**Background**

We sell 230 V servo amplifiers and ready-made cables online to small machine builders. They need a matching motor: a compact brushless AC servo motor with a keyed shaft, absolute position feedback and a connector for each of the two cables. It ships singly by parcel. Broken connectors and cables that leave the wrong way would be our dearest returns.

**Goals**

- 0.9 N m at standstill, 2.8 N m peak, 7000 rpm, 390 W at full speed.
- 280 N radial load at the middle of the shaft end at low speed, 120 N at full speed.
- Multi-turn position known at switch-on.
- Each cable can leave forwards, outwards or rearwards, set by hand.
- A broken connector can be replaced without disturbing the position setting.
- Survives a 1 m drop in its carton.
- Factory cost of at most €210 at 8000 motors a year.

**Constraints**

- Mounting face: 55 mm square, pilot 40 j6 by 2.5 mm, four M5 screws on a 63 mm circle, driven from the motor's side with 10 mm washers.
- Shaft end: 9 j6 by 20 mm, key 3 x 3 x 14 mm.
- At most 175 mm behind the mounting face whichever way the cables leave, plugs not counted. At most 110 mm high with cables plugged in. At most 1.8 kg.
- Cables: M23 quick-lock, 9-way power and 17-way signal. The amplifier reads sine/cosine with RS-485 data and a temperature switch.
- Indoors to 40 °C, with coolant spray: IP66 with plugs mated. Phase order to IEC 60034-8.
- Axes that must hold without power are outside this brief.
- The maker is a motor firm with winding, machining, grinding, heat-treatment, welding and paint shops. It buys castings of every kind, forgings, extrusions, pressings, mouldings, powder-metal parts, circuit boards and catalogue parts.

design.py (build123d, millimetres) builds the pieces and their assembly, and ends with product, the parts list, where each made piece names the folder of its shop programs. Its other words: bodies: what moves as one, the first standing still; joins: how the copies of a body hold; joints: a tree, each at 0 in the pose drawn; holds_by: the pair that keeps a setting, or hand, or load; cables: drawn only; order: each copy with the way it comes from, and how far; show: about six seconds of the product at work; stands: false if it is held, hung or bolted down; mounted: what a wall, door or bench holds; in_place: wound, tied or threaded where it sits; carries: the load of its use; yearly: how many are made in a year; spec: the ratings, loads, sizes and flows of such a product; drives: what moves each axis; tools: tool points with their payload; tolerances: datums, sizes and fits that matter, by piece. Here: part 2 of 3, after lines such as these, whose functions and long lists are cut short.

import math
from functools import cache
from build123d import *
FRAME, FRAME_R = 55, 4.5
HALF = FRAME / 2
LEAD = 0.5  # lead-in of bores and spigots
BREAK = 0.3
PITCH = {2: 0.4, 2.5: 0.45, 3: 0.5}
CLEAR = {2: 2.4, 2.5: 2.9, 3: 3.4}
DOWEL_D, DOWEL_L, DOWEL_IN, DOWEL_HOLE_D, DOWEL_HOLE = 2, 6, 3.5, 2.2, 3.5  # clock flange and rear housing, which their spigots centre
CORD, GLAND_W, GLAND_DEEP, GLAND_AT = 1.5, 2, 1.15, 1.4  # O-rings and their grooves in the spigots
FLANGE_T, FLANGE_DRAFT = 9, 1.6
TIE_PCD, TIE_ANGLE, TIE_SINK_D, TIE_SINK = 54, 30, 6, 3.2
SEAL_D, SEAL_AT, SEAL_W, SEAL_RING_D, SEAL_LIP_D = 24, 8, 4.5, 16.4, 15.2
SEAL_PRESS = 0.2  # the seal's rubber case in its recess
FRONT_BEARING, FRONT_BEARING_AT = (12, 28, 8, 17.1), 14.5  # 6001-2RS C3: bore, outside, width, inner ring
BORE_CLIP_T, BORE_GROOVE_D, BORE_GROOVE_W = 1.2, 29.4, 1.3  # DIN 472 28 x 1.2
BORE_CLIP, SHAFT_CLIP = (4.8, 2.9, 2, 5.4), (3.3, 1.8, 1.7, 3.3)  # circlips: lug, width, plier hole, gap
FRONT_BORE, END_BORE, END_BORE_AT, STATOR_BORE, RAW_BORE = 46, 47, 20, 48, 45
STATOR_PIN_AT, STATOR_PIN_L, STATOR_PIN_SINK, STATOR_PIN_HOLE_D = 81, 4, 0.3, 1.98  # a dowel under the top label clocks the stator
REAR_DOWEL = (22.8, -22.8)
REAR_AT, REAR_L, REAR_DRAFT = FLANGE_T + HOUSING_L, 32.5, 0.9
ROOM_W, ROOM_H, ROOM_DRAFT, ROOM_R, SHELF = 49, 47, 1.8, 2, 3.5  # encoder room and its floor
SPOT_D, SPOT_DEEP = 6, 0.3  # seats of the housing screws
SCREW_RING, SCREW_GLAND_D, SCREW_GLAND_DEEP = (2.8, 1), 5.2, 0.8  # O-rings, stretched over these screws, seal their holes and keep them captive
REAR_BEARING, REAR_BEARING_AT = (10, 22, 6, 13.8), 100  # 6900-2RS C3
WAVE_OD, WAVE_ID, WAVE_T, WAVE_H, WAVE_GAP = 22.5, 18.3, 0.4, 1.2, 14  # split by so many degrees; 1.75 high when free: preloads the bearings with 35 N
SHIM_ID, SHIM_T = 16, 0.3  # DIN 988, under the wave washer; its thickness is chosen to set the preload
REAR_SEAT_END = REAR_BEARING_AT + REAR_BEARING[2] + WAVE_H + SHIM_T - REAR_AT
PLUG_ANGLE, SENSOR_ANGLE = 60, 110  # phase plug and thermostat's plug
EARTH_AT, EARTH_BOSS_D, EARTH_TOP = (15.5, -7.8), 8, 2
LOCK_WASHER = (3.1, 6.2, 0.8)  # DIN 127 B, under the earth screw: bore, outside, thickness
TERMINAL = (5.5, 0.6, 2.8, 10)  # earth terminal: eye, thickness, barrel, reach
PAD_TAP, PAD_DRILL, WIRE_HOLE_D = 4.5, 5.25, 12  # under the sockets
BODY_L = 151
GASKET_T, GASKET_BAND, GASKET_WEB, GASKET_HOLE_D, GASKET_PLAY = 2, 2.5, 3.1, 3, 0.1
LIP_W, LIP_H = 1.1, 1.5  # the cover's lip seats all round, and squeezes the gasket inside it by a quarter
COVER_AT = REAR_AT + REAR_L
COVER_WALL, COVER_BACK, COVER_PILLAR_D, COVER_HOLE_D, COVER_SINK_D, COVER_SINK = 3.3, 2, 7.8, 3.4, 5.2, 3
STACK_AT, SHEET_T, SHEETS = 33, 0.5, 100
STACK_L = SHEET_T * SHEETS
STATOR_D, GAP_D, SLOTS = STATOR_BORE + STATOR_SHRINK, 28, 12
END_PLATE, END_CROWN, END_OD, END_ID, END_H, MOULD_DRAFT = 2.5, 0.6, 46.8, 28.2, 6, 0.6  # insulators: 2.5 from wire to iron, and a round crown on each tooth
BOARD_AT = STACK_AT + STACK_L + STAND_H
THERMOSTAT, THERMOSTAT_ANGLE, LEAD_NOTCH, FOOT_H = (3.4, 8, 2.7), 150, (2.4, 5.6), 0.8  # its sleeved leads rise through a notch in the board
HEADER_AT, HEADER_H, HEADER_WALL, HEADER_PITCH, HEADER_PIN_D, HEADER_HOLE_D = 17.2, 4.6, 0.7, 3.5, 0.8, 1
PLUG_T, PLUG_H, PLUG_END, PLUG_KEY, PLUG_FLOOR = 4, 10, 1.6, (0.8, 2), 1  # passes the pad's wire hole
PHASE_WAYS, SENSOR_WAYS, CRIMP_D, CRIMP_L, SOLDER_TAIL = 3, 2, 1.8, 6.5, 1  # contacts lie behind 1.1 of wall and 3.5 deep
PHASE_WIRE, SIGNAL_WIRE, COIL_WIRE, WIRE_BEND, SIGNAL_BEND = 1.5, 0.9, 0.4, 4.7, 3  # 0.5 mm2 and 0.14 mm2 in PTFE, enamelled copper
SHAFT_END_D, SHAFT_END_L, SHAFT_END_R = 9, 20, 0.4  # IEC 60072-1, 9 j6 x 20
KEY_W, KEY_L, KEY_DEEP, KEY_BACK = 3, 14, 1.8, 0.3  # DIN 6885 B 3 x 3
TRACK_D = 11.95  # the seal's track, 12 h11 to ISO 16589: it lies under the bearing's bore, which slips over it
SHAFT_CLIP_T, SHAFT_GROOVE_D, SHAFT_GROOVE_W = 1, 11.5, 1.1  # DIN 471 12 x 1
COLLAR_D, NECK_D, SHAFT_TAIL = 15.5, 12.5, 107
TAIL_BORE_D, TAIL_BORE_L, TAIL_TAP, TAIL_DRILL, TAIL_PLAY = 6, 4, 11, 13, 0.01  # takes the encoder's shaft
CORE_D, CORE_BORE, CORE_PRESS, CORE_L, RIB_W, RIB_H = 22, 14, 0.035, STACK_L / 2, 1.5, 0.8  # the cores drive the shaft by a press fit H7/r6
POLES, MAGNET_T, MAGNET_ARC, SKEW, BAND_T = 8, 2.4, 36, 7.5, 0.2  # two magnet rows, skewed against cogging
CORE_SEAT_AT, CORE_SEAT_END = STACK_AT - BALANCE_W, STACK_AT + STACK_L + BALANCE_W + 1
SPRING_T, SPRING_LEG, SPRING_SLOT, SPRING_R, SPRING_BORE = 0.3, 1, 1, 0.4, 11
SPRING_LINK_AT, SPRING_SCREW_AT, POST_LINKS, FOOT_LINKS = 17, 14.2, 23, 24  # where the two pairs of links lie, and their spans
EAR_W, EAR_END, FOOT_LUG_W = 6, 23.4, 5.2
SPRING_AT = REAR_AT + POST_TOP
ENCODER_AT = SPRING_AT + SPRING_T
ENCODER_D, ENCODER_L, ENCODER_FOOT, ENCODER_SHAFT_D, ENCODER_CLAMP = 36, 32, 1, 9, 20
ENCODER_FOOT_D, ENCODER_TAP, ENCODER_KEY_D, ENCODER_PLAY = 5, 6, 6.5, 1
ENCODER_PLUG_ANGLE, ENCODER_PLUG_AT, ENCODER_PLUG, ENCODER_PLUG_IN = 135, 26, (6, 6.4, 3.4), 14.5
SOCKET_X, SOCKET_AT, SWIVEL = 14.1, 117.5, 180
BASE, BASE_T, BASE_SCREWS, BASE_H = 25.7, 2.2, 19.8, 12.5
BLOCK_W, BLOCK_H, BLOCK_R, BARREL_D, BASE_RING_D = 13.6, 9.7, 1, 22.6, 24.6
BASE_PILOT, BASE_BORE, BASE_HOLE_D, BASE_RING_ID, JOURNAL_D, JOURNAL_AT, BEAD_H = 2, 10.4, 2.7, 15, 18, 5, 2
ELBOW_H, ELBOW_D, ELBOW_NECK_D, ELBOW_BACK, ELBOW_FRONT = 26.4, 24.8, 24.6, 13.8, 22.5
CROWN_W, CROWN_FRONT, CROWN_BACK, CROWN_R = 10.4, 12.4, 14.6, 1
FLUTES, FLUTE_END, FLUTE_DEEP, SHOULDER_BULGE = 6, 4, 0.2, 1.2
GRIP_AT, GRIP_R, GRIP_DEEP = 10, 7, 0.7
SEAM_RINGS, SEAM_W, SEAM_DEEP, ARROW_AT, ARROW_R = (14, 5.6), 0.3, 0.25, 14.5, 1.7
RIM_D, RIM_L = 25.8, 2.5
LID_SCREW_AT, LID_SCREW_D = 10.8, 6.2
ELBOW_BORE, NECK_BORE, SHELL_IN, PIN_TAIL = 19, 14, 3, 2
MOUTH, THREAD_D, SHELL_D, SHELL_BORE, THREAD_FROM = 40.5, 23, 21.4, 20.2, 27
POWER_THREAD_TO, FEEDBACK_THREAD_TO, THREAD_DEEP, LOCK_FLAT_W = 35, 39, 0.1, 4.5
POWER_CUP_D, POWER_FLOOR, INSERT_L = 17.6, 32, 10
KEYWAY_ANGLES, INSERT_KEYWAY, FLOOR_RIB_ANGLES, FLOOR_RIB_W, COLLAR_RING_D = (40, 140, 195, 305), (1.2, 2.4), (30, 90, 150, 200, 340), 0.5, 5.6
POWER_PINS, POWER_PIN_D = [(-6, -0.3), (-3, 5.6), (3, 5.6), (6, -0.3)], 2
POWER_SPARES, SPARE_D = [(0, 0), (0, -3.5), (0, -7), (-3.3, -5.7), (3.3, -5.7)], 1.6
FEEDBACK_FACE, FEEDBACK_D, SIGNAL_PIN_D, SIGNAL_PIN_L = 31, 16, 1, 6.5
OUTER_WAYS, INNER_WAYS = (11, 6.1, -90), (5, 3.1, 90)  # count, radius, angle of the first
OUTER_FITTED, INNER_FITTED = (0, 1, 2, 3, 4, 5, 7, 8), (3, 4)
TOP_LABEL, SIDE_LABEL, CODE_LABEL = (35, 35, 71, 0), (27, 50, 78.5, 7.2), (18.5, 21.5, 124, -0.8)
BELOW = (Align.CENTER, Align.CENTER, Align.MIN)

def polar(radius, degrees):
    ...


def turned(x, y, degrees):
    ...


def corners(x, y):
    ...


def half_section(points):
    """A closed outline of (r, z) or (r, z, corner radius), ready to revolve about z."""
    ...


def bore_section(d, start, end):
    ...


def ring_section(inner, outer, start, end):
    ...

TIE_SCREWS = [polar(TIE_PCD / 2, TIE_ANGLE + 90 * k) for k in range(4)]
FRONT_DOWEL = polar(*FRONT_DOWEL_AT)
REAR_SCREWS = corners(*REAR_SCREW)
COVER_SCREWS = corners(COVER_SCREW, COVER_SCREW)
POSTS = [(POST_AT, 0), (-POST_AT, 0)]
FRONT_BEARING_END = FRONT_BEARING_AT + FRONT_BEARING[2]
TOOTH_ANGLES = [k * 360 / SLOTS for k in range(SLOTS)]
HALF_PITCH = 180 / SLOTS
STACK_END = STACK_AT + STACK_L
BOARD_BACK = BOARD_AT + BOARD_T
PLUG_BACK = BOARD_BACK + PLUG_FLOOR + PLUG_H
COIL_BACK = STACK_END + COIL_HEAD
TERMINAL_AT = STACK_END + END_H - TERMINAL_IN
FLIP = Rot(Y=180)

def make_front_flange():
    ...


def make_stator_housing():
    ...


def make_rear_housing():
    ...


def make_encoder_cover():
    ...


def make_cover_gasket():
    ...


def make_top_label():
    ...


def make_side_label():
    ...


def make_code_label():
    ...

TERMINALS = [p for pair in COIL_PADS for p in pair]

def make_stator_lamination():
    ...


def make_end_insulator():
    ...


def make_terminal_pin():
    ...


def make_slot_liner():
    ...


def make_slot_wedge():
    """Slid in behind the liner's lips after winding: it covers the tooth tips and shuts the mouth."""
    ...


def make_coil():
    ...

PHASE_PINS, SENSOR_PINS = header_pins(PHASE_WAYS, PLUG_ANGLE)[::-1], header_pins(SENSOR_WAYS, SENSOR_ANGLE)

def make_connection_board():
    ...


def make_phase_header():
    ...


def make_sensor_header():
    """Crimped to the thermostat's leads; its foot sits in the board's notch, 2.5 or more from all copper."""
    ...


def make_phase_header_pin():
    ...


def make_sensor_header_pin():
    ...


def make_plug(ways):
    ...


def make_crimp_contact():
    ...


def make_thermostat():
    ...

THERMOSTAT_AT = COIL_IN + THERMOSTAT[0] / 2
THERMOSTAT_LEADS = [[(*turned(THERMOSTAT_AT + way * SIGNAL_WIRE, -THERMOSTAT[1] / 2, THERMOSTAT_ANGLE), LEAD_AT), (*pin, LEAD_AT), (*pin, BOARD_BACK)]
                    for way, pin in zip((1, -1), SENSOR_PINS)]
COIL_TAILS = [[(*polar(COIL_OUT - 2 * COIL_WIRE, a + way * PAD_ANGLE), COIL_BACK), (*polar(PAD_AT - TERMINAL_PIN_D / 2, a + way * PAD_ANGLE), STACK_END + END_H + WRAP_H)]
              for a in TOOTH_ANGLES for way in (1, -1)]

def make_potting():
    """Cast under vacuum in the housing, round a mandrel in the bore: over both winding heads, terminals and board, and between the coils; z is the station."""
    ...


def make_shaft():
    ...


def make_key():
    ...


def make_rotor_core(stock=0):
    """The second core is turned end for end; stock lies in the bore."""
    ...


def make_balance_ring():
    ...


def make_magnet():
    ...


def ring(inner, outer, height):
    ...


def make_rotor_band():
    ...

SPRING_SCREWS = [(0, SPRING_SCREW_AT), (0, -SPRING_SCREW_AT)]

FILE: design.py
def torque_spring_face():
    """A stiff plate; slots free a pair of straight links to the ears on the posts, and a pair to the lugs under the encoder's feet."""
    edge = SPRING_SCREW_AT - SPRING_LEG / 2
    with BuildSketch() as foot_slot:
        with Locations((0, edge - SPRING_SLOT / 2)):
            Rectangle(FOOT_LINKS, SPRING_SLOT)
        with Locations((0, edge)):
            Rectangle(FOOT_LUG_W + 2 * SPRING_SLOT, (FOOT_LUG_W - SPRING_LEG) / 2 + SPRING_SLOT, align=(Align.CENTER, Align.MAX))
        with Locations(SPRING_SCREWS[0]):
            Rectangle(FOOT_LUG_W, FOOT_LUG_W, mode=Mode.SUBTRACT)
    with BuildSketch() as face:
        Rectangle(2 * SPRING_LINK_AT + SPRING_LEG, 2 * SPRING_SCREW_AT + SPRING_LEG)
        Rectangle(2 * EAR_END, EAR_W)
        Rectangle(FOOT_LUG_W, 2 * SPRING_SCREW_AT + FOOT_LUG_W)
        with PolarLocations(SPRING_LINK_AT - (SPRING_LEG + SPRING_SLOT) / 2, 2):
            Rectangle(SPRING_SLOT, POST_LINKS, mode=Mode.SUBTRACT)
        with PolarLocations(0, 2):
            add(foot_slot.sketch, mode=Mode.SUBTRACT)
        fillet(face.vertices(), SPRING_R)
    return face.sketch


def make_torque_spring():
    """Unstrained at rest. Torque runs along the links (1600 N m/rad, so the encoder rings at 2 kHz); they bend for the shaft's run-out (250 N/mm) and growth."""
    with BuildPart() as spring:
        extrude(torque_spring_face(), amount=SPRING_T)
        Hole(SPRING_BORE / 2)
        with Locations(*POSTS):
            Hole(CLEAR[2.5] / 2)
        with Locations(*SPRING_SCREWS):
            Hole(CLEAR[2] / 2)
    return spring.part


def make_encoder_body():
    """z = 0 on its two feet."""
    r, waist = ENCODER_D / 2, ENCODER_L / 3
    with BuildPart() as body:
        revolve(half_section([(ENCODER_SHAFT_D / 2 + 0.05, ENCODER_FOOT), (r, ENCODER_FOOT, LEAD), (r, waist), (r - BREAK, waist), (r - BREAK, ENCODER_L, 2 * LEAD),
                              (ENCODER_KEY_D / 2, ENCODER_L), (ENCODER_KEY_D / 2, ENCODER_CLAMP), (ENCODER_SHAFT_D / 2 + 0.05, ENCODER_CLAMP)]))
        with Locations(*SPRING_SCREWS):
            Cylinder(ENCODER_FOOT_D / 2, ENCODER_FOOT, align=BELOW)
            Cylinder(2 / 2, ENCODER_TAP, align=BELOW, mode=Mode.SUBTRACT)
        with Locations(Rot(Z=ENCODER_PLUG_ANGLE) * Pos(ENCODER_PLUG_IN, 0, ENCODER_PLUG_AT)):
            add(make_encoder_plug(), mode=Mode.SUBTRACT)
    return body.part


def make_encoder_shaft():
    """z = 0 on the motor shaft's tail; a screw through its bore draws it in."""
    bore, pilot, r, end = CLEAR[3] / 2, (TAIL_BORE_D - TAIL_PLAY) / 2, ENCODER_SHAFT_D / 2, ENCODER_AT + ENCODER_CLAMP - ENCODER_PLAY - SHAFT_TAIL
    with BuildPart() as shaft:
        revolve(half_section([(bore, LEAD - TAIL_BORE_L), (pilot - BREAK, LEAD - TAIL_BORE_L), (pilot, LEAD + BREAK - TAIL_BORE_L), (pilot, 0), (r, 0), (r, end), (bore, end)]))
    return shaft.part


def make_encoder_plug():
    """Goes in along -x; a rib keys it."""
    with BuildPart() as plug:
        Box(*ENCODER_PLUG, align=(Align.MIN, Align.CENTER, Align.CENTER))
        with Locations((0, 0, ENCODER_PLUG[2] / 2)):
            Box(ENCODER_PLUG[0], 1.5, 1, align=(Align.MIN, Align.CENTER, Align.CENTER))
    return plug.part


# ---------------------------------------------------------------- M23 sockets
# Shells, inserts and pins have z along the mouth, counted from the swivel's axis, or for pins from their tail, and y up.

BASE_HOLES = corners(BASE_SCREWS / 2, BASE_SCREWS / 2)
OUTER_PLACES, INNER_PLACES = ([polar(radius, first + 360 * k / count) for k in range(count)] for count, radius, first in (OUTER_WAYS, INNER_WAYS))
SIGNAL_PINS = [OUTER_PLACES[k] for k in OUTER_FITTED] + [INNER_PLACES[k] for k in INNER_FITTED]
SHELL_BACK = ELBOW_FRONT - SHELL_IN
POWER_BACK, FEEDBACK_BACK = POWER_FLOOR - INSERT_L, FEEDBACK_FACE - INSERT_L


@cache
def make_socket_base():
    with BuildPart() as base:
        with BuildSketch(Plane.XY.offset(BASE_T)):
            RectangleRounded(BASE, BLOCK_W, BLOCK_R)
            RectangleRounded(BLOCK_W, BASE, BLOCK_R)
        extrude(amount=BLOCK_H - BASE_T)
        fillet(base.edges().group_by(Axis.Z)[-1].filter_by(lambda e: max(abs(e.center().X), abs(e.center().Y)) > BASE / 2 - 0.01), 0.9 * BLOCK_R)
        with BuildSketch(Plane.XY.offset(BLOCK_H)):
            Circle(BASE_RING_D / 2)
            with Locations(*corners(BASE / 2, BASE / 2)):
                Rectangle(BASE - BLOCK_W, BASE - BLOCK_W, mode=Mode.SUBTRACT)
        extrude(amount=BASE_H - BLOCK_H)
        with BuildSketch():
            RectangleRounded(BASE, BASE, (BASE - BASE_SCREWS) / 2)
        extrude(amount=BASE_T)
        revolve(bore_section(BARREL_D, 0, BASE_H))
        revolve(half_section([(0, -BASE_PILOT), (WIRE_HOLE_D / 2 - LEAD, -BASE_PILOT), (WIRE_HOLE_D / 2 - 0.1, LEAD - BASE_PILOT), (WIRE_HOLE_D / 2 - 0.1, 0), (0, 0)]))
        revolve(ring_section(BASE_RING_ID, BASE_RING_ID + 2 * GLAND_W, 0, GLAND_DEEP), mode=Mode.SUBTRACT)
        revolve(bore_section(BASE_BORE, -BASE_PILOT, BASE_H), mode=Mode.SUBTRACT)
        revolve(bore_section(JOURNAL_D, JOURNAL_AT, BASE_H), mode=Mode.SUBTRACT)
        revolve(bore_section(JOURNAL_D + 2, JOURNAL_AT, JOURNAL_AT + BEAD_H), mode=Mode.SUBTRACT)
        with Locations(*BASE_HOLES):
            Hole(BASE_HOLE_D / 2)
    return base.part


def elbow_section(along, crown):
    """Round below, with fluted shoulders that rise to a flat crown."""
    foot, top = Vector(polar(ELBOW_D / 2, FLUTE_END)), Vector(CROWN_W / 2, crown)
    out = (top - foot).normalized().rotate(Axis.Z, -90)
    shoulder = [foot]
    for k in range(1, FLUTES):
        ridge = foot + (top - foot) * k / FLUTES + out * SHOULDER_BULGE * math.sin(math.pi * k / FLUTES)
        shoulder += [ridge, ridge - out * FLUTE_DEEP]
    shoulder.append(top)
    with BuildSketch(Plane.XZ.offset(along).shift_origin((0, -along, ELBOW_H))) as section:
        with BuildLine():
            Polyline(*shoulder, *[(-p.X, p.Y) for p in shoulder[::-1]])
            ThreePointArc((-foot.X, foot.Y), (0, -ELBOW_D / 2), foot)
        make_face()
    return section.sketch


@cache
def make_socket_elbow():
    mouth = Plane(origin=(0, 0, ELBOW_H), x_dir=(1, 0, 0), z_dir=(0, -1, 0))
    tilt = math.degrees(math.atan((CROWN_BACK - CROWN_FRONT) / (ELBOW_BACK + 1 + ELBOW_FRONT - RIM_L)))
    crown = Pos(0, ELBOW_BACK + 1, ELBOW_H + CROWN_BACK) * Rot(X=tilt) * Pos(Y=-ELBOW_BACK - 1)
    with BuildPart() as elbow:
        loft([elbow_section(-ELBOW_BACK - 1, CROWN_BACK), elbow_section(ELBOW_FRONT - RIM_L, CROWN_FRONT)], ruled=True)
        with BuildSketch():
            Circle(ELBOW_BACK)
            Rectangle(2 * ELBOW_BACK, MOUTH, align=(Align.CENTER, Align.MAX))
        extrude(amount=2 * ELBOW_H, mode=Mode.INTERSECT)  # round at the back, to swing past its neighbour
        top = ELBOW_H + CROWN_BACK
        with BuildPart(mode=Mode.SUBTRACT):
            revolve(half_section([(0, top), (ELBOW_BACK, top, 2 * CROWN_R), (ELBOW_BACK, ELBOW_H + SEAM_W), (ELBOW_BACK - SEAM_DEEP, ELBOW_H + SEAM_W), (ELBOW_BACK - SEAM_DEEP, ELBOW_H - SEAM_W),
                                  (ELBOW_BACK + 1, ELBOW_H - SEAM_W), (ELBOW_BACK + 1, top + 1), (0, top + 1)]), revolution_arc=180)  # the lid's round edge, and its seam across the back
        add(mouth * elbow_rim())
        journal = JOURNAL_D / 2 - 0.05
        revolve(half_section([(0, JOURNAL_AT), (journal + 1, JOURNAL_AT), (journal + 1, JOURNAL_AT + BEAD_H), (journal, JOURNAL_AT + BEAD_H), (journal, BASE_H),
                              (ELBOW_NECK_D / 2, BASE_H), (ELBOW_NECK_D / 2, ELBOW_H), (0, ELBOW_H)]))
        with Locations(mouth.offset(-NECK_BORE / 2 - 1)):
            Cylinder(ELBOW_BORE / 2, MOUTH, align=BELOW, mode=Mode.SUBTRACT)
        with Locations(mouth.offset(SHELL_BACK)):
            Cylinder(THREAD_D / 2, SHELL_IN, align=BELOW, mode=Mode.SUBTRACT)
        revolve(bore_section(NECK_BORE, 0, ELBOW_H), mode=Mode.SUBTRACT)
        with Locations(*[(way * (ELBOW_D / 2 - GRIP_DEEP + GRIP_R), -GRIP_AT, ELBOW_H) for way in (1, -1)]):
            Cylinder(GRIP_R, ELBOW_D / 2, mode=Mode.SUBTRACT)  # finger grips
        with BuildSketch(crown):
            with Locations((0, LID_SCREW_AT)):
                Circle(LID_SCREW_D / 2)
                Circle(LID_SCREW_D / 2 - 0.6, mode=Mode.SUBTRACT)
                RegularPolygon(1.3, 6)
        extrude(amount=1.2, both=True, mode=Mode.SUBTRACT)  # the lid's screw
        with BuildSketch(crown):
            for d in SEAM_RINGS:
                Circle(d / 2)
                Circle(d / 2 - SEAM_W, mode=Mode.SUBTRACT)
            with Locations((0, -ELBOW_BACK)):
                Rectangle(2 * CROWN_W, 2 * ELBOW_BACK - SEAM_RINGS[1] - 1, mode=Mode.SUBTRACT)
            with Locations(*[(way * SEAM_RINGS[1], -SEAM_RINGS[1] / 4) for way in (1, -1)]):
                Rectangle(SEAM_RINGS[1] + 1, SEAM_W)
            Rectangle(CROWN_W + 1, 2 * ELBOW_BACK, mode=Mode.INTERSECT)
            with Locations((0, -ARROW_AT)):
                RegularPolygon(ARROW_R, 3, rotation=-90)
        extrude(amount=SEAM_DEEP, both=True, mode=Mode.SUBTRACT)  # the lid's seam, and the arrow that the plug lines up with
    return elbow.part


def elbow_rim():
    with BuildPart() as rim:
        revolve(half_section([(0, ELBOW_FRONT - 2 * RIM_L), (ELBOW_D / 2 - 1, ELBOW_FRONT - 2 * RIM_L), (RIM_D / 2, ELBOW_FRONT - RIM_L / 2), (RIM_D / 2, ELBOW_FRONT), (0, ELBOW_FRONT)]))
    return rim.part


def socket_shell(thread_to, bore):
    """The plated mouth: a cone, a stop ring, and a thread M23 x 1 with four flats for the plug's quick lock."""
    crest, root, plain = THREAD_D / 2, THREAD_D / 2 - THREAD_DEEP, SHELL_D / 2
    thread = [p for z in range(THREAD_FROM, thread_to) for p in ((root, z), (crest, z + 0.35), (crest, z + 0.65))]
    with BuildPart() as shell:
        revolve(half_section([(crest, SHELL_BACK), (crest, ELBOW_FRONT), (RIM_D / 2 - 0.2, ELBOW_FRONT), (RIM_D / 2 - 0.2, ELBOW_FRONT + 0.6), (crest + 0.6, THREAD_FROM - 2),
                              (crest + 0.3, THREAD_FROM - 1), (plain, THREAD_FROM - 1), (plain, THREAD_FROM), *thread, (root, thread_to), (plain, thread_to + 0.3), (plain, MOUTH, 0.25),
                              (SHELL_BORE / 2, MOUTH), *bore]))
        with BuildSketch(Plane.XY.offset(THREAD_FROM - 1)):
            with PolarLocations(plain + 1.05, 4, 45):
                Rectangle(2, LOCK_FLAT_W)
        extrude(amount=MOUTH - THREAD_FROM, mode=Mode.SUBTRACT)
        with BuildSketch(Plane.XY.offset(THREAD_FROM)):
            with PolarLocations(crest, 2):
                Rectangle(2 * SEAM_DEEP, SEAM_W)
        extrude(amount=thread_to - THREAD_FROM + 1, mode=Mode.SUBTRACT)  # parting lines
    return shell.part


def make_power_shell():
    return socket_shell(POWER_THREAD_TO, [(SHELL_BORE / 2, SHELL_BACK)])


def make_feedback_shell():
    return socket_shell(FEEDBACK_THREAD_TO, [(SHELL_BORE / 2, FEEDBACK_FACE), (FEEDBACK_D / 2, FEEDBACK_FACE), (FEEDBACK_D / 2, SHELL_BACK)])


def make_power_insert():
    with BuildPart() as insert:
        revolve(half_section([(0, POWER_BACK), (SHELL_BORE / 2, POWER_BACK), (SHELL_BORE / 2, MOUTH - BREAK), (POWER_CUP_D / 2 + BREAK, MOUTH - BREAK),
                              (POWER_CUP_D / 2, MOUTH - 1), (POWER_CUP_D / 2, POWER_FLOOR), (0, POWER_FLOOR)]))
        with BuildSketch(Plane.XY.offset(POWER_FLOOR)):
            with Locations(*POWER_SPARES):
                Circle(SPARE_D / 2 + 0.55)
            with Locations(*POWER_PINS):
                Circle(POWER_PIN_D / 2 + 0.8)
        extrude(amount=0.8)
        with BuildSketch(Plane.XY.offset(POWER_FLOOR)):
            for angle in FLOOR_RIB_ANGLES:
                Rectangle(POWER_CUP_D / 2 + BREAK, FLOOR_RIB_W, rotation=angle, align=(Align.MIN, Align.CENTER))
            Circle(COLLAR_RING_D / 2)
            Circle(COLLAR_RING_D / 2 - FLOOR_RIB_W, mode=Mode.SUBTRACT)
        extrude(amount=FLOOR_RIB_W)  # ribs between the contacts
        with BuildSketch(Plane.XY.offset(POWER_FLOOR + 1)):
            with Locations(*[Rot(Z=a) * Pos(POWER_CUP_D / 2, 0) for a in KEYWAY_ANGLES]):
                Rectangle(*INSERT_KEYWAY)
        extrude(amount=INSERT_L, mode=Mode.SUBTRACT)
        with BuildSketch(Plane.XY.offset(POWER_FLOOR)):
            with Locations((0, POWER_CUP_D / 2)):
                Rectangle(5, 1.4)
        extrude(amount=MOUTH - POWER_FLOOR - 1)  # keys the plug
        with Locations(*[(x, y, MOUTH) for x, y in POWER_PINS]):
            Hole(POWER_PIN_D / 2, MOUTH)
        with Locations(*[(x, y, POWER_FLOOR + 1) for x, y in POWER_SPARES]):
            Hole(SPARE_D / 2, INSERT_L / 2)
    return insert.part


def make_feedback_insert():
    with BuildPart() as insert:
        revolve(half_section([(0, FEEDBACK_BACK), (FEEDBACK_D / 2, FEEDBACK_BACK), (FEEDBACK_D / 2, FEEDBACK_FACE), (FEEDBACK_D / 2 - BREAK, FEEDBACK_FACE + BREAK), (0, FEEDBACK_FACE + BREAK)]))
        with Locations(*[(x, y, MOUTH) for x, y in SIGNAL_PINS]):
            Hole(SIGNAL_PIN_D / 2, MOUTH)
        with Locations(*[(x, y, FEEDBACK_FACE + 1) for x, y in (*OUTER_PLACES, *INNER_PLACES, (0, 0)) if (x, y) not in SIGNAL_PINS]):
            Hole(SPARE_D / 2, INSERT_L / 2)
    return insert.part


def make_feedback_seal():
    with BuildPart() as seal:
        revolve(half_section([(FEEDBACK_D / 2 + 0.7, 0), (SHELL_BORE / 2, 0), (SHELL_BORE / 2, CORD), (FEEDBACK_D / 2 + 0.7, CORD, 0.7)]))
    return seal.part


def contact(d, length):
    with BuildPart() as pin:
        revolve(half_section([(0, 0), (d / 2, 0), (d / 2, length, 0.45 * d), (0, length)]))
    return pin.part


def make_power_pin():
    return contact(POWER_PIN_D, MOUTH - 1 - POWER_BACK + PIN_TAIL)


def make_signal_pin():
    return contact(SIGNAL_PIN_D, SIGNAL_PIN_L + INSERT_L + PIN_TAIL)


# ---------------------------------------------------------------- standard parts

CAP_HEADS = {2: (3.8, 1.5), 2.5: (4.5, 2), 3: (5.5, 2.5)}  # ISO 4762: head, key


def make_cap_screw(size, length):
    head, key = CAP_HEADS[size]
    with BuildPart() as screw:
        revolve(half_section([(0, -length), (0.38 * size, -length), (size / 2, 0.12 * size - length), (size / 2, 0), (head / 2, 0), (head / 2, 0.9 * size), (0.45 * head, size), (0, size)]))
        with BuildSketch(Plane.XY.offset(size)):
            RegularPolygon(key / 2, 6, major_radius=False)
        extrude(amount=-0.55 * size, mode=Mode.SUBTRACT)
    return screw.part


def make_dowel(length=DOWEL_L):
    with BuildPart() as pin:
        Cylinder(DOWEL_D / 2, length, align=BELOW)
        chamfer(pin.edges().filter_by(GeomType.CIRCLE), 0.2)
    return pin.part


def ball_track(bearing):
    """Radius of the balls' circle, and of a ball."""
    bore, outside, _, _ = bearing
    return (bore + outside) / 4, 0.14 * (outside - bore)


def make_inner_ring(bearing):
    bore, _, width, inner = bearing
    track, ball = ball_track(bearing)
    with BuildPart() as race:
        revolve(ring_section(bore, inner, 0, width))
        with Locations((0, 0, width / 2)):
            Torus(track, ball + 0.01, mode=Mode.SUBTRACT)
    return race.part


def make_outer_ring(bearing):
    """With balls and seals."""
    _, outside, width, inner = bearing
    track, ball = ball_track(bearing)
    land, r, lip = track + 0.7 * ball, outside / 2, inner / 2 + 0.05
    with BuildPart() as race:
        revolve(half_section([(lip, BREAK), (land, BREAK), (land, 0), (r - BREAK, 0), (r, BREAK), (r, width - BREAK), (r - BREAK, width), (land, width), (land, width - BREAK),
                              (lip, width - BREAK), (lip, width - 3 * BREAK), (land, width - 3 * BREAK), (land, 3 * BREAK), (lip, 3 * BREAK)]))
        with Locations((0, 0, width / 2)):
            Torus(track, ball)
    return race.part


def make_o_ring(bore, cord=CORD):
    with BuildPart() as o_ring:
        Torus((bore + cord) / 2, cord / 2)
    return o_ring.part


def make_seal_case():
    r = (SEAL_D + SEAL_PRESS) / 2
    with BuildPart() as case:
        revolve(half_section([(SEAL_RING_D / 2, 0), (r, 0), (r, SEAL_W - LEAD), (r - LEAD, SEAL_W), (SEAL_RING_D / 2, SEAL_W)]))
    return case.part


def make_seal_ring():
    return ring(SEAL_LIP_D, SEAL_RING_D, SEAL_W)


def make_seal_lip():
    """Rooted at the back; its free edge points outward, so that water presses it onto the track."""
    shaft, root = TRACK_D / 2, SEAL_W - LEAD  # as stretched over the shaft; free, its bore is smaller
    with BuildPart() as lip:
        revolve(half_section([(SEAL_LIP_D / 2, root), (SEAL_LIP_D / 2, root - 2 * LEAD), (shaft + LEAD, root - 3 * LEAD), (shaft + LEAD, LEAD), (shaft, LEAD), (shaft, root - 2 * LEAD)]))
    return lip.part


def make_bore_circlip():
    outer, (lug, width, hole, gap) = BORE_GROOVE_D / 2, BORE_CLIP
    reach, across = outer - lug + hole, gap / 2 + hole
    turn = math.asin(across / reach)
    with BuildPart() as clip:
        with BuildSketch() as flat:
            Circle(outer + width)
            with Locations((0, -0.2 * width)):
                Circle(outer - 0.8 * width, mode=Mode.SUBTRACT)
            with Locations(Rot(Z=math.degrees(turn)) * Pos(-gap / 4, -outer)):
                Rectangle(2 * hole + gap / 2, 2 * lug)
            mirror(about=Plane.YZ)
            Circle(outer, mode=Mode.INTERSECT)
            Rectangle(gap, 2 * outer, align=(Align.CENTER, Align.MAX), mode=Mode.SUBTRACT)
            fillet(flat.vertices(), 0.2 * width)
            with Locations(*[(way * across, -reach * math.cos(turn)) for way in (-1, 1)]):
                Circle(hole / 2, mode=Mode.SUBTRACT)
        extrude(amount=BORE_CLIP_T)
    return clip.part


def make_shaft_circlip():
    inner, (lug, width, hole, gap) = SHAFT_GROOVE_D / 2, SHAFT_CLIP
    across = gap / 2 + hole
    with BuildPart() as clip:
        with BuildSketch() as flat:
            with Locations((0, 0.2 * width)):
                Circle(inner + 0.8 * width)
            with Locations((-across, -0.6 * inner), (across, -0.6 * inner)):
                Rectangle(2 * hole, inner + lug, align=(Align.CENTER, Align.MAX))
            Circle(inner + lug, mode=Mode.INTERSECT)
            Circle(inner, mode=Mode.SUBTRACT)
            Rectangle(gap, inner + 2 * lug, align=(Align.CENTER, Align.MAX), mode=Mode.SUBTRACT)
            fillet(flat.vertices(), 0.15 * width)
            with Locations(*[(way * across, -math.sqrt((inner + lug - hole) ** 2 - across**2)) for way in (-1, 1)]):
                Circle(hole / 2, mode=Mode.SUBTRACT)
        extrude(amount=SHAFT_CLIP_T)
    return clip.part


def make_wave_washer():
    wave = (WAVE_H - WAVE_T) / 2
    angles = [WAVE_GAP / 2, *range(15, 360, 15), 360 - WAVE_GAP / 2]
    rims = [Edge.make_spline([(*polar(d / 2, a), wave + wave * math.sin(math.radians(3 * a))) for a in angles]) for d in (WAVE_ID, WAVE_OD)]
    with BuildPart() as washer:
        extrude(Face.make_surface_from_curves(*rims), amount=WAVE_T, dir=(0, 0, 1))
    return washer.part


def make_shim():
    return ring(SHIM_ID, REAR_BEARING[1] - 0.1, SHIM_T)


def make_lock_washer():
    """Pressed flat."""
    with BuildPart() as washer:
        revolve(ring_section(*LOCK_WASHER[:2], 0, LOCK_WASHER[2]), revolution_arc=350)
    return washer.part


def make_earth_terminal():
    """Eye on z = 0, barrel along +y."""
    eye, thick, barrel, reach = TERMINAL
    with BuildPart() as terminal:
        with BuildSketch():
            Circle(eye / 2)
            Rectangle(barrel - 1, reach / 2 + 1, align=(Align.CENTER, Align.MIN))
        extrude(amount=thick)
        with BuildSketch(Plane.XZ.offset(-reach)):
            with Locations((0, barrel / 2)):
                Circle(barrel / 2)
        extrude(amount=reach / 2)
        Hole(3.2 / 2)
    return terminal.part


# ---------------------------------------------------------------- places

def at(station, angle=0, x=0, y=0):
    """On the motor's axis, or x, y beside it."""
    return Plane(origin=(0, station, HALF), x_dir=(-1, 0, 0), z_dir=(0, 1, 0)).location * Rot(Z=angle) * Pos(x, y)


def on_pad(side, x=0, y=0, z=0):
    return Pos(side * SOCKET_X + x, SOCKET_AT + y, FRAME + z)


def in_mouth(side, along=0, x=0, y=0):
    return on_pad(side, x, -along, ELBOW_H + y) * Rot(X=90)


POWER, FEEDBACK = -1, 1  # the sockets' sides
ROWS = [(STACK_AT, 0), (STACK_AT + CORE_L, SKEW)]

if __name__ == "__main__":
    lamination, insulator, liner, coil = make_stator_lamination(), make_end_insulator(), make_slot_liner(), make_coil()
    core, magnet, dowel, power_pin, signal_pin = make_rotor_core(), make_magnet(), make_dowel(), make_power_pin(), make_signal_pin()
    m3x12, m3x10, m25x16, m25x6, m25x5, m2x4 = (make_cap_screw(*size) for size in ((3, 12), (3, 10), (2.5, 16), (2.5, 6), (2.5, 5), (2, 4)))
    pad_ring, screw_ring, crimp = make_o_ring(BASE_RING_ID), make_o_ring(*SCREW_RING), make_crimp_contact()
    wedge, terminal, balance_ring, phase_pin, sensor_pin = make_slot_wedge(), make_terminal_pin(), make_balance_ring(), make_phase_header_pin(), make_sensor_header_pin()
    code_side = Pos(HALF, REAR_AT + REAR_L, HALF + CODE_LABEL[3]) * Rot(Z=-REAR_DRAFT) * Pos(Y=CODE_LABEL[2] - REAR_AT - REAR_L)
    assembly = Compound(children=[
        at(FLANGE_T) * make_stator_housing(),  # Stator housing-1
        at(0) * make_front_flange(),  # Front flange-1
        at(REAR_AT) * make_rear_housing(),  # Rear housing-1
        at(COVER_AT) * make_encoder_cover(),  # Encoder cover-1
        at(COVER_AT + (LIP_H - GASKET_T) / 2) * make_cover_gasket(),  # Cover gasket-1
        at(FLANGE_T + GLAND_AT + GLAND_W / 2) * make_o_ring(FRONT_BORE - 2 * CORD),  # Flange O-ring-1
        at(REAR_AT - GLAND_AT - GLAND_W / 2) * make_o_ring(STATOR_BORE - 2 * CORD),  # Rear O-ring-1
        *[at(REAR_AT + SCREW_GLAND_DEEP / 2, 0, *p) * screw_ring for p in REAR_SCREWS],  # Screw O-ring
        at(FLANGE_T + DOWEL_IN - DOWEL_L, 0, *FRONT_DOWEL) * dowel,  # Dowel-1
        at(REAR_AT - DOWEL_IN, 0, *REAR_DOWEL) * dowel,  # Dowel-2
        Pos(0, STATOR_PIN_AT, FRAME - STATOR_PIN_SINK - STATOR_PIN_L) * make_dowel(STATOR_PIN_L),  # Stator pin-1

        *[at(TIE_SINK, 0, *p) * FLIP * m3x12 for p in TIE_SCREWS],  # Flange screw
        *[at(REAR_AT + SHELF - SPOT_DEEP, 0, *p) * m3x10 for p in REAR_SCREWS],  # Housing screw
        *[at(BODY_L - COVER_SINK, 0, *p) * m25x16 for p in COVER_SCREWS],  # Cover screw
        *[at(STACK_AT + k * SHEET_T) * lamination for k in range(SHEETS)],  # Stator lamination
        at(STACK_AT) * FLIP * insulator,  # End insulator-1
        at(STACK_END) * insulator,  # End insulator-2
        *[at(STACK_AT - END_PLATE, a + HALF_PITCH) * liner for a in TOOTH_ANGLES],  # Slot liner
        *[at(STACK_AT + STACK_L / 2, a) * coil for a in TOOTH_ANGLES],  # Coil
        *[at(STACK_AT - END_PLATE, a + HALF_PITCH) * wedge for a in TOOTH_ANGLES],  # Slot wedge
        *[at(TERMINAL_AT, 0, *p) * terminal for p in TERMINALS],  # Terminal pin
        at(0) * make_potting(),  # Potting-1
        at(COIL_BACK, THERMOSTAT_ANGLE, THERMOSTAT_AT) * make_thermostat(),  # Thermostat-1
        at(BOARD_AT) * make_connection_board(),  # Connection board-1
        at(BOARD_BACK, PLUG_ANGLE) * make_phase_header(),  # Phase header-1
        at(BOARD_BACK + PLUG_FLOOR, PLUG_ANGLE) * make_plug(PHASE_WAYS),  # Phase plug-1
        at(BOARD_BACK, SENSOR_ANGLE) * make_sensor_header(),  # Sensor header-1
        at(BOARD_BACK + PLUG_FLOOR, SENSOR_ANGLE) * make_plug(SENSOR_WAYS),  # Sensor plug-1
        *[at(BOARD_AT - SOLDER_TAIL, 0, *p) * phase_pin for p in PHASE_PINS],  # Phase header pin
        *[at(BOARD_BACK, 0, *p) * sensor_pin for p in SENSOR_PINS],  # Sensor header pin
        *[at(BOARD_BACK + PLUG_FLOOR, 0, *p) * crimp for p in PHASE_PINS],  # Phase plug contact
        *[at(BOARD_BACK + PLUG_FLOOR, 0, *p) * crimp for p in SENSOR_PINS],  # Sensor plug contact
        at(0) * make_shaft(),  # Shaft-1
        at(KEY_BACK - SHAFT_END_L, 0, 0, SHAFT_END_D / 2 - KEY_DEEP + KEY_W / 2) * make_key(),  # Key-1
        at(STACK_AT) * core,  # Rotor core-1
        at(STACK_END, SKEW) * Rot(X=180) * core,  # Rotor core-2
        *[at(station) * balance_ring for station in (CORE_SEAT_AT, STACK_END)],  # Balance ring
        *[at(station, skew + k * 360 / POLES - MAGNET_ARC / 2) * magnet for station, skew in ROWS for k in range(POLES)],  # Magnet
        at(STACK_AT) * make_rotor_band(),  # Rotor band-1
        at(FRONT_BEARING_AT) * make_inner_ring(FRONT_BEARING),  # Front bearing inner ring-1
        at(FRONT_BEARING_AT) * make_outer_ring(FRONT_BEARING),  # Front bearing outer ring-1
        at(REAR_BEARING_AT) * make_inner_ring(REAR_BEARING),  # Rear bearing inner ring-1
        at(REAR_BEARING_AT) * make_outer_ring(REAR_BEARING),  # Rear bearing outer ring-1
        at(FRONT_BEARING_END) * make_bore_circlip(),  # Bore circlip-1
        at(FRONT_BEARING_AT - SHAFT_CLIP_T) * make_shaft_circlip(),  # Shaft circlip-1
        at(REAR_BEARING_AT + REAR_BEARING[2]) * make_wave_washer(),  # Wave washer-1
        at(REAR_AT + REAR_SEAT_END - SHIM_T) * make_shim(),  # Shim-1
        at(SEAL_AT) * make_seal_case(),  # Shaft seal case-1
        at(SEAL_AT) * make_seal_ring(),  # Shaft seal clamp ring-1
        at(SEAL_AT) * make_seal_lip(),  # Shaft seal lip-1
        at(SPRING_AT) * make_torque_spring(),  # Torque spring-1
        *[at(SPRING_AT, 0, *p) * FLIP * m2x4 for p in SPRING_SCREWS],  # Encoder foot screw
        *[at(ENCODER_AT, 0, *p) * m25x5 for p in POSTS],  # Torque spring screw
        at(ENCODER_AT) * make_encoder_body(),  # Encoder body-1
        at(SHAFT_TAIL) * make_encoder_shaft(),  # Encoder shaft-1
        at(ENCODER_AT + ENCODER_CLAMP - ENCODER_PLAY) * make_cap_screw(3, 35),  # Encoder screw-1
        at(ENCODER_AT + ENCODER_PLUG_AT, ENCODER_PLUG_ANGLE, ENCODER_PLUG_IN) * make_encoder_plug(),  # Encoder plug-1
        at(REAR_AT + EARTH_TOP, 0, *EARTH_AT) * make_earth_terminal(),  # Earth terminal-1
        at(REAR_AT + EARTH_TOP + TERMINAL[1], 0, *EARTH_AT) * make_lock_washer(),  # Lock washer-1
        at(REAR_AT + EARTH_TOP + TERMINAL[1] + LOCK_WASHER[2], 0, *EARTH_AT) * make_cap_screw(3, 6),  # Earth screw-1
        *[on_pad(side, z=GLAND_DEEP / 2) * pad_ring for side in (POWER, FEEDBACK)],  # Socket O-ring
        *[on_pad(side, *p, BASE_T) * m25x6 for side in (POWER, FEEDBACK) for p in BASE_HOLES],  # Socket screw
        on_pad(POWER) * make_socket_base(),  # Power socket base-1
        on_pad(POWER) * make_socket_elbow(),  # Power socket elbow-1
        in_mouth(POWER) * make_power_shell(),  # Power socket shell-1
        in_mouth(POWER) * make_power_insert(),  # Power socket insert-1
        *[in_mouth(POWER, POWER_BACK - PIN_TAIL, *p) * power_pin for p in POWER_PINS],  # Power pin
        on_pad(FEEDBACK) * make_socket_base(),  # Feedback socket base-1
        on_pad(FEEDBACK) * make_socket_elbow(),  # Feedback socket elbow-1
        in_mouth(FEEDBACK) * make_feedback_shell(),  # Feedback socket shell-1
        in_mouth(FEEDBACK) * make_feedback_insert(),  # Feedback socket insert-1
        in_mouth(FEEDBACK, FEEDBACK_FACE) * make_feedback_seal(),  # Feedback socket seal-1
        *[in_mouth(FEEDBACK, FEEDBACK_BACK - PIN_TAIL, *p) * signal_pin for p in SIGNAL_PINS],  # Signal pin
        Pos(0, TOP_LABEL[2], FRAME) * make_top_label(),  # Top label-1
        Pos(HALF, SIDE_LABEL[2], HALF + SIDE_LABEL[3]) * Rot(Y=90) * make_side_label(),  # Side label-1
        code_side * Rot(Y=90) * make_code_label(),  # Code label-1
    ])


# ---------------------------------------------------------------- wiring

LOOP_Y, LOOP_END, LOOP_OUT = 17.2, 127, 8.3  # the leads' spare length lies in a loop over the encoder: lowest lane, station of the turn, outward lane


def inside(x, y, station, way):
    """A cable's point in the motor, in the pieces' own x and y."""
    return ["frame", [-x, station, HALF + y], [-way[0], way[2], way[1]]]


def in_bundle(side, pin):
    """Where a pin's wire passes the base: x as in the motor's pieces, and station."""
    return -side * SOCKET_X - pin[0] / 2, SOCKET_AT + pin[1] / 2


def up_to_pin(side, pin):
    """From the base's top, through the elbow, to the pin's tail."""
    x, station = in_bundle(side, pin)
    elbow, tail = ("power elbow", POWER_BACK) if side == POWER else ("feedback elbow", FEEDBACK_BACK)
    return [[elbow, [-x, station, FRAME + BASE_H], [0, 0, 1]], [elbow, [side * SOCKET_X + pin[0], SOCKET_AT - tail + PIN_TAIL, FRAME + ELBOW_H + pin[1]], [0, -1, 0]]]


def through_pad(x, y, station, bend):
    """A lead that comes forward at x, y turns up into the pad's hole at that station."""
    return [inside(x, y, station + bend, (0, 0, -1)), inside(x, y + bend, station, (0, 1, 0))]


def spare_loop(side, pin, y, station, bend, aside=0):
    """From a plug's contact rearward over the encoder, round and back to the pad: 35 mm of slack, to plug in before the rear housing closes."""
    out, start = -side * LOOP_OUT, Vector(*pin, PLUG_BACK)
    lane = Vector(out - side * aside, y, ENCODER_AT + ENCODER_FOOT)  # aside: room to cross a neighbour
    shift = lane - start
    return [inside(*pin, BOARD_BACK + PLUG_FLOOR + CRIMP_L, (0, 0, 1)), inside(*start, (0, 0, 1)),
            inside(*(start + shift / 2), tuple(Vector(0, 0, -1) + shift * 2 * shift.Z / shift.length**2)), inside(*lane, (0, 0, 1)),
            inside(out, y, LOOP_END, (0, 0, 1)), inside(out - side * bend, y, LOOP_END + bend, (-side, 0, 0)), inside(out - 2 * side * bend, y, LOOP_END, (0, 0, -1)),
            *through_pad(out - 2 * side * bend, y, station, bend)]


def cable(d, colour, *points):
    return {"d": d, "finish": colour, "through": list(points)}


def wiring():
    rearward, forward, up, cables = (0, 0, 1), (0, 0, -1), (0, 1, 0), []
    for start, end in COIL_TAILS:  # each is wrapped round its pin and dip-soldered
        way = tuple((Vector(end) - Vector(start)).normalized())
        cables.append(cable(COIL_WIRE, "copper", inside(*start, way), inside(*end, way)))
    for k, (start, pin, colour) in enumerate(zip(PHASE_PINS, POWER_PINS[1:], ("brown", "black", "blue"))):
        lane = (PHASE_WAYS - 1 - k) * (PHASE_WIRE + 0.1)
        cables.append(cable(PHASE_WIRE, f"{colour} plastic", *spare_loop(POWER, start, LOOP_Y + lane, SOCKET_AT - PHASE_WIRE + lane, WIRE_BEND, lane / 2), *up_to_pin(POWER, pin)))
    earth, riser = REAR_AT + EARTH_TOP + TERMINAL[2] / 2, SOCKET_AT - 2 * PHASE_WIRE
    cables.append(cable(PHASE_WIRE, "green plastic", inside(EARTH_AT[0], EARTH_AT[1] + TERMINAL[3], earth, up), inside(EARTH_AT[0], SPRING_SCREW_AT - 2, earth + 2, (0, 1, 0.4)),
                        inside(SOCKET_X, HALF - BASE_PILOT, riser, up), *up_to_pin(POWER, POWER_PINS[0])))
    for start, corner, end in (map(Vector, lead) for lead in THERMOSTAT_LEADS):
        way = (corner - start).normalized()
        cables.append(cable(SIGNAL_WIRE, "white plastic", inside(*start, tuple(way)), inside(*(corner - way * SIGNAL_BEND), tuple(way)),
                            inside(*(corner + Vector(rearward) * SIGNAL_BEND), rearward), inside(*end, rearward)))
    sensor_pins, encoder_pins = SIGNAL_PINS[:SENSOR_WAYS], SIGNAL_PINS[SENSOR_WAYS:]
    for k, (start, pin) in enumerate(zip(SENSOR_PINS, sensor_pins)):
        lane = k * (SIGNAL_WIRE + 0.1)
        cables.append(cable(SIGNAL_WIRE, "white plastic", *spare_loop(FEEDBACK, start, LOOP_Y + lane, SOCKET_AT - 4 * SIGNAL_WIRE + lane, SIGNAL_BEND), *up_to_pin(FEEDBACK, pin)))
    outward = (*polar(1, ENCODER_PLUG_ANGLE), 0)
    for k, (pin, colour) in enumerate(zip(sorted(encoder_pins), ("white", "brown", "pink", "black", "grey", "green", "red", "blue"))):
        row, across, face = 1.4 * (k % 2 - 0.5), 1.4 * (k // 2 - 1.5), ENCODER_PLUG_IN + ENCODER_PLUG[0]
        start, bent = (turned(r, across, ENCODER_PLUG_ANGLE) for r in (face, face + WIRE_BEND - 1 + row))
        station, (x, riser) = ENCODER_AT + ENCODER_PLUG_AT, in_bundle(FEEDBACK, pin)
        cables.append(cable(SIGNAL_WIRE, f"{colour} plastic", inside(*start, station + row, outward), inside(*bent, station - WIRE_BEND + 1, forward),
                            *through_pad(x, HALF - BASE_PILOT - WIRE_BEND, riser, WIRE_BEND), *up_to_pin(FEEDBACK, pin)))
    return cables


# ---------------------------------------------------------------- product

def copies(name, count, first=1):
    return [f"{name}-{k}" for k in range(first, first + count)]


def put(names, way=None, travel=30):
    step = {"put": [names] if isinstance(names, str) else names}
    return {**step, "from": way, "travel": travel} if way else step


def made(name, material, finish, **more):
    return {name: {"folder": name.lower().replace(" ", "_"), "material": material, "finish": finish, **more}}


def bought(name, material, finish, grams, **more):
    return {"bought": name, "material": material, "finish": finish, "grams": grams, **more}


def connector(name, ways, kind, pin_grams):
    socket, plug = (f"{half}, {ways} ways, pitch {HEADER_PITCH}, keyed and latched, 320 V 10 A" for half in (kind, "crimp plug"))
    return {f"{name} header": bought(socket, "PA46", "white plastic", 0.3), f"{name} header pin": bought(socket, "brass", "tin", pin_grams),
            f"{name} plug": bought(plug, "PA46", "white plastic", 0.4), f"{name} plug contact": bought(plug, "phosphor bronze", "tin", 0.1)}


def radial(angle):
    x, y = polar(1, angle)
    return [-x, 0, y]


def base_screws(first):
    """Each slides in under the elbow, along the motor, and drops into its hole."""
    # To tighten them, the elbow is swung to 45 and to 135 degrees: two screws at a time then lie 1.6 beside its flank, and a straight driver's 2.5 blade passes
    return [{"put": [screw], "path": [[0, 0, 6.3], [0, math.copysign(30, y), 0]]} for screw, (_, y) in zip(copies("Socket screw", 4, first), BASE_HOLES)]


FRONT, BACK, UP, RIGHT = [0, -1, 0], [0, 1, 0], [0, 0, 1], [1, 0, 0]
BLACK = "#17171a paint"
POWER_SOCKET = "M23 angled swivel socket, quick-lock, 9-way power insert with 4 pins, 630 V 30 A, friction swivel"
FEEDBACK_SOCKET = "M23 angled swivel socket, quick-lock, 17-way signal insert with 10 pins, 125 V 3.6 A, friction swivel"
ENCODER = "absolute multi-turn sine/cosine encoder 36 mm, 128 periods, RS-485, 5 to 12 V 60 mA, 9000 rpm"
FRONT_BALLS, REAR_BALLS = "ball bearing 6001-2RS C3, 12 x 28 x 8", "ball bearing 6900-2RS C3, 10 x 22 x 6"
SHAFT_SEAL = "PTFE lip shaft seal 12 x 24 x 4.5, FKM case, 12000 rpm"
LAMINATIONS, LINERS, COILS, MAGNETS = copies("Stator lamination", SHEETS), copies("Slot liner", SLOTS), copies("Coil", SLOTS), copies("Magnet", 2 * POLES)
WEDGES, TERMINAL_PINS = copies("Slot wedge", SLOTS), copies("Terminal pin", len(TERMINALS))
SEAL_PARTS = ["Shaft seal case-1", "Shaft seal clamp ring-1", "Shaft seal lip-1"]
PHASE_HEADER, SENSOR_HEADER = ([f"{name} header-1", *copies(f"{name} header pin", ways)] for name, ways in (("Phase", PHASE_WAYS), ("Sensor", SENSOR_WAYS)))
PHASE_PLUG, SENSOR_PLUG = ([f"{name} plug-1", *copies(f"{name} plug contact", ways)] for name, ways in (("Phase", PHASE_WAYS), ("Sensor", SENSOR_WAYS)))
POWER_ELBOW = ["Power socket elbow-1", "Power socket shell-1", "Power socket insert-1", *copies("Power pin", len(POWER_PINS))]
FEEDBACK_ELBOW = ["Feedback socket elbow-1", "Feedback socket shell-1", "Feedback socket insert-1", "Feedback socket seal-1", *copies("Signal pin", len(SIGNAL_PINS))]

product = {
    "name": "AC servo motor, 55 mm frame, 0.9 N m",
    "yearly": 8000,
    "pieces": {
        **made("Front flange", "aluminium A380", "aluminium", inside=BLACK),  # its rim is painted black too
        **made("Stator housing", "aluminium 6063-T6", BLACK),
        **made("Rear housing", "aluminium A380", BLACK),
        **made("Encoder cover", "aluminium A380", BLACK),
        **made("Cover gasket", "rubber FKM", "black rubber"),
        **made("Stator lamination", "electrical steel M400-50A", "grey steel"),
        **made("End insulator", "PPS-GF40", "#b89a62 plastic"),
        **made("Connection board", "FR4", "green"),
        **made("Shaft", "steel C45", "steel"),
        **made("Rotor core", "sintered steel", "grey steel"),
        **made("Balance ring", "brass C360", "brass"),
        **made("Torque spring", "stainless spring steel 301", "stainless steel", flexible=True),
        **made("Top label", "PET", "#e4e6ea plastic"),
        **made("Side label", "PET", "#e4e6ea plastic"),
        **made("Code label", "PET", "#e4e6ea plastic"),
        # Wire, slot paper and banding tape are bought on the roll; the motor's maker winds, creases and bands them in place
        "Coil": bought("enamelled copper winding wire 0.4, grade 2, class 180, 6 m", "copper", "copper", 6.9),
        "Slot liner": bought("slot insulation paper, aramid 0.2, class 180, creased, 55 wide", "aramid paper", "white plastic", 0.2),
        "Slot wedge": bought("slot closure strip, aramid 0.25 x 3.5, class 180, 55 long", "aramid paper", "white plastic", 0.05),
        "Terminal pin": bought("winding terminal pin 0.8 x 8.4, barbed, tinned", "brass", "tin", 0.04),
        "Potting": bought("epoxy potting resin, mineral-filled, class 180, 18 kV/mm, 1 W/m K", "epoxy", "#3a3f4a plastic", 28),
        "Magnet": bought("neodymium arc magnet N42SH, R13.4 x R11 x 25, 36 degrees", "neodymium", "nickel", 3.5),
        "Rotor band": bought("glass-fibre banding tape 0.2, epoxy", "glass fibre", "#b9a35a plastic", 1.5),
        "Thermostat": bought("bimetal winding thermostat 150 C, opens, 250 V 2.5 A, reinforced insulation 4 kV, sleeved leads", "PPS", "white plastic", 0.5),
        **connector("Phase", PHASE_WAYS, "board header", 0.03),
        **connector("Sensor", SENSOR_WAYS, "crimp header", 0.02),
        "Key": bought("square-ended parallel key DIN6885 B 3 x 3 x 14, steel C45", "steel C45", "steel", 1),
        "Front bearing inner ring": bought(FRONT_BALLS, "bearing steel 100Cr6", "steel", 6),
        "Front bearing outer ring": bought(FRONT_BALLS, "bearing steel 100Cr6", "steel", 15),
        "Rear bearing inner ring": bought(REAR_BALLS, "bearing steel 100Cr6", "steel", 3),
        "Rear bearing outer ring": bought(REAR_BALLS, "bearing steel 100Cr6", "steel", 6.5),
        "Bore circlip": bought("bore circlip DIN 472 28 x 1.2, groove 29.4 x 1.3", "spring steel", "blackened spring steel", 1.8, flexible=True),
        "Shaft circlip": bought("shaft circlip DIN 471 12 x 1, groove 11.5 x 1.1", "spring steel", "blackened spring steel", 0.5, flexible=True),
        "Wave washer": bought("split wave spring washer for a 22 bearing seat, 22.5 x 18.3 x 0.4, free height 1.75, 35 N at 1.2", "spring steel", "bright steel", 0.4, flexible=True),
        "Shim": bought("shim ring 16 x 22 x 0.3, steel, DIN 988", "steel", "bright steel", 0.4),
        "Shaft seal case": bought(SHAFT_SEAL, "rubber FKM", "#7a2a20 rubber", 2.5),
        "Shaft seal clamp ring": bought(SHAFT_SEAL, "stainless steel", "stainless steel", 0.9),
        "Shaft seal lip": bought(SHAFT_SEAL, "PTFE", "black plastic", 0.2),
        "Flange O-ring": {"bought": "ORING 43x1.5", "material": "rubber FKM"},
        "Rear O-ring": {"bought": "ORING 45x1.5", "material": "rubber FKM"},
        "Screw O-ring": {"bought": "ORING 2.8x1", "material": "rubber FKM"},
        "Socket O-ring": {"bought": "ORING 15x1.5", "material": "rubber FKM"},
        "Dowel": {"bought": "ISO2338 2x6"},
        "Stator pin": {"bought": "ISO2338 2x4"},
        # Every screw but the earth screw, which has its lock washer, is coated with threadlocker
        "Flange screw": {"bought": "ISO4762 M3x12", "finish": "zinc steel"},
        "Housing screw": {"bought": "ISO4762 M3x10", "finish": "zinc steel"},
        "Cover screw": {"bought": "ISO4762 M2.5x16", "finish": "blackened steel"},
        "Socket screw": {"bought": "ISO4762 M2.5x6", "finish": "blackened steel"},
        "Torque spring screw": {"bought": "ISO4762 M2.5x5"},
        "Encoder foot screw": {"bought": "ISO4762 M2x4"},
        "Encoder screw": {"bought": "ISO4762 M3x35"},
        "Earth screw": {"bought": "ISO4762 M3x6"},
        "Lock washer": bought("spring lock washer M3, DIN 127 B, 3.1 x 6.2 x 0.8", "spring steel", "zinc steel", 0.1),
        "Earth terminal": bought("bare crimp ring terminal M3, 0.5 mm2", "copper, tinned", "tin", 0.3),
        "Encoder body": bought(ENCODER, "aluminium", "aluminium", 58, threads=[{"male": False, "d": 2, "pitch": PITCH[2], "from": [*p, 0], "to": [*p, ENCODER_TAP]} for p in SPRING_SCREWS]),
        "Encoder shaft": bought(ENCODER, "stainless steel", "stainless steel", 12),
        "Encoder plug": bought("crimp plug, 8 ways, pitch 1.4, keyed, 50 V 1 A", "PA66", "white plastic", 0.3),
        "Power socket base": bought(POWER_SOCKET, "zinc", BLACK, 27),
        "Power socket elbow": bought(POWER_SOCKET, "zinc", BLACK, 62),
        "Power socket shell": bought(POWER_SOCKET, "brass", "nickel", 15),
        "Power socket insert": bought(POWER_SOCKET, "PA66", "#4a1a1e plastic", 5),
        "Power pin": bought(POWER_SOCKET, "brass", "gold", 0.5),
        "Feedback socket base": bought(FEEDBACK_SOCKET, "zinc", BLACK, 27),
        "Feedback socket elbow": bought(FEEDBACK_SOCKET, "zinc", BLACK, 62),
        "Feedback socket shell": bought(FEEDBACK_SOCKET, "brass", "nickel", 26),
        "Feedback socket insert": bought(FEEDBACK_SOCKET, "PBT", "#ece8dc plastic", 3),
        "Feedback socket seal": bought(FEEDBACK_SOCKET, "rubber FKM", "#3f7a45 rubber", 0.2),
        "Signal pin": bought(FEEDBACK_SOCKET, "brass", "gold", 0.12),
    },
    "bodies": {
        "frame": ["Stator housing-1"],
        "rotor": ["Shaft-1", "Key-1", *copies("Rotor core", 2), *copies("Balance ring", 2), *MAGNETS, "Rotor band-1", "Front bearing inner ring-1", "Rear bearing inner ring-1",
                  "Shaft circlip-1", "Encoder shaft-1", "Encoder screw-1"],
        "power elbow": POWER_ELBOW,
        "feedback elbow": FEEDBACK_ELBOW,
    },
    "joins": [
        *[[a, b, "glue"] for a, b in zip(LAMINATIONS, LAMINATIONS[1:])],  # baking varnish
        *[[sheet, "Stator housing-1", "press"] for sheet in LAMINATIONS],  # a shrink fit
        ["Stator pin-1", "Stator housing-1", "press"],
        # The potting resin bonds insulators, liners, wedges, coils, thermostat and board
        ["End insulator-1", LAMINATIONS[0], "glue"], ["End insulator-2", LAMINATIONS[-1], "glue"], ["Potting-1", "Stator housing-1", "glue"],
        *[[liner, piece, "glue"] for row in (COILS, WEDGES) for liner, piece in zip(LINERS, row)],
        *[[coil, end, "tie"] for coil in COILS for end in copies("End insulator", 2)],
        ["Thermostat-1", COILS[TOOTH_ANGLES.index(THERMOSTAT_ANGLE)], "glue"],
        ["Connection board-1", "End insulator-2", "glue"], ["Sensor header-1", "Connection board-1", "glue"],
        *[[pin, "End insulator-2", "press"] for pin in TERMINAL_PINS],
        *[[pin, "Connection board-1", "solder"] for pin in TERMINAL_PINS + PHASE_HEADER[1:]],
        ["Phase plug-1", "Phase header-1", "snap"], ["Sensor plug-1", "Sensor header-1", "snap"],
        ["Encoder plug-1", "Encoder body-1", "press"],  # pushed in by hand; it stays by its contacts' springs and a friction lock
        ["Key-1", "Shaft-1", "press"],  # tight between the keyway's two flanks only
        *[[part, "Shaft-1", "press"] for part in (*copies("Rotor core", 2), *copies("Balance ring", 2), "Front bearing inner ring-1", "Rear bearing inner ring-1")],
        *[[magnet, f"Rotor core-{k // POLES + 1}", "glue"] for k, magnet in enumerate(MAGNETS)],
        *[["Rotor band-1", magnet, "glue"] for magnet in MAGNETS],
        ["Front bearing outer ring-1", "Front flange-1", "glue"],  # retaining compound
        ["Shaft seal case-1", "Front flange-1", "press"],
        ["Cover gasket-1", "Encoder cover-1", "glue"],  # its self-adhesive back
        ["Top label-1", "Stator housing-1", "glue"], ["Side label-1", "Stator housing-1", "glue"], ["Code label-1", "Rear housing-1", "glue"],
    ],
    "joints": [
        {"name": "shaft", "type": "hinge", "on": "frame", "moves": "rotor", "at": [0, FRONT_BEARING_AT, HALF], "axis": BACK},
        {"name": "power swivel", "type": "hinge", "on": "frame", "moves": "power elbow", "at": [-SOCKET_X, SOCKET_AT, FRAME + BASE_H], "axis": [0, 0, -1],
         "range": [0, SWIVEL], "holds_by": ["Power socket base-1", "Power socket elbow-1"]},
        {"name": "feedback swivel", "type": "hinge", "on": "frame", "moves": "feedback elbow", "at": [SOCKET_X, SOCKET_AT, FRAME + BASE_H], "axis": UP,
         "range": [0, SWIVEL], "holds_by": ["Feedback socket base-1", "Feedback socket elbow-1"]},
    ],
    "drives": [{"joint": "shaft", "by": ["Coil-1", "Magnet-1"], "rated": 0.9, "peak": 2.8, "speed": 7000 * 6, "brake": False}],
    # The payload is the radial load on the middle of the shaft end, at low speed; 120 N at full speed
    "tools": [{"on": "Shaft-1", "at": [0, -SHAFT_END_L / 2, HALF], "payload_kg": 28}],
    "carries": [{"on": ["Shaft-1"], "newtons": 280}],
    "stands": False,
    "mounted": ["Front flange-1"],
    # Rails, all from the servo amplifier in its cabinet, which has the fuses, the current control and the stop input that cuts the phases:
    #   U, V, W: 230 V three-phase, 2 A rms (7 A rms to speed up); power pins 2, 3, 4 > 0.5 mm2 > phase plug > connection board > terminal pins > four coils a phase, in star
    #   earth: power pin 1 > 0.5 mm2 > ring terminal on its own screw in the rear housing
    #   encoder: 5 V, 60 mA, with sine, cosine and data pairs; signal pins 3 to 10 > 0.14 mm2 > encoder plug
    #   thermostat: the amplifier's 24 V, 10 mA input; signal pins 1 and 2 > 0.14 mm2 > sensor plug > sensor header > its own sleeved leads, potted, clear of the board's copper
    "cables": wiring(),
    "order": [
        {"group": "board", "steps": [put("Connection board-1"), put(PHASE_HEADER, BACK, 10)]},
        {"group": "terminals", "steps": [put("End insulator-2"), put(TERMINAL_PINS, BACK, 10)]},
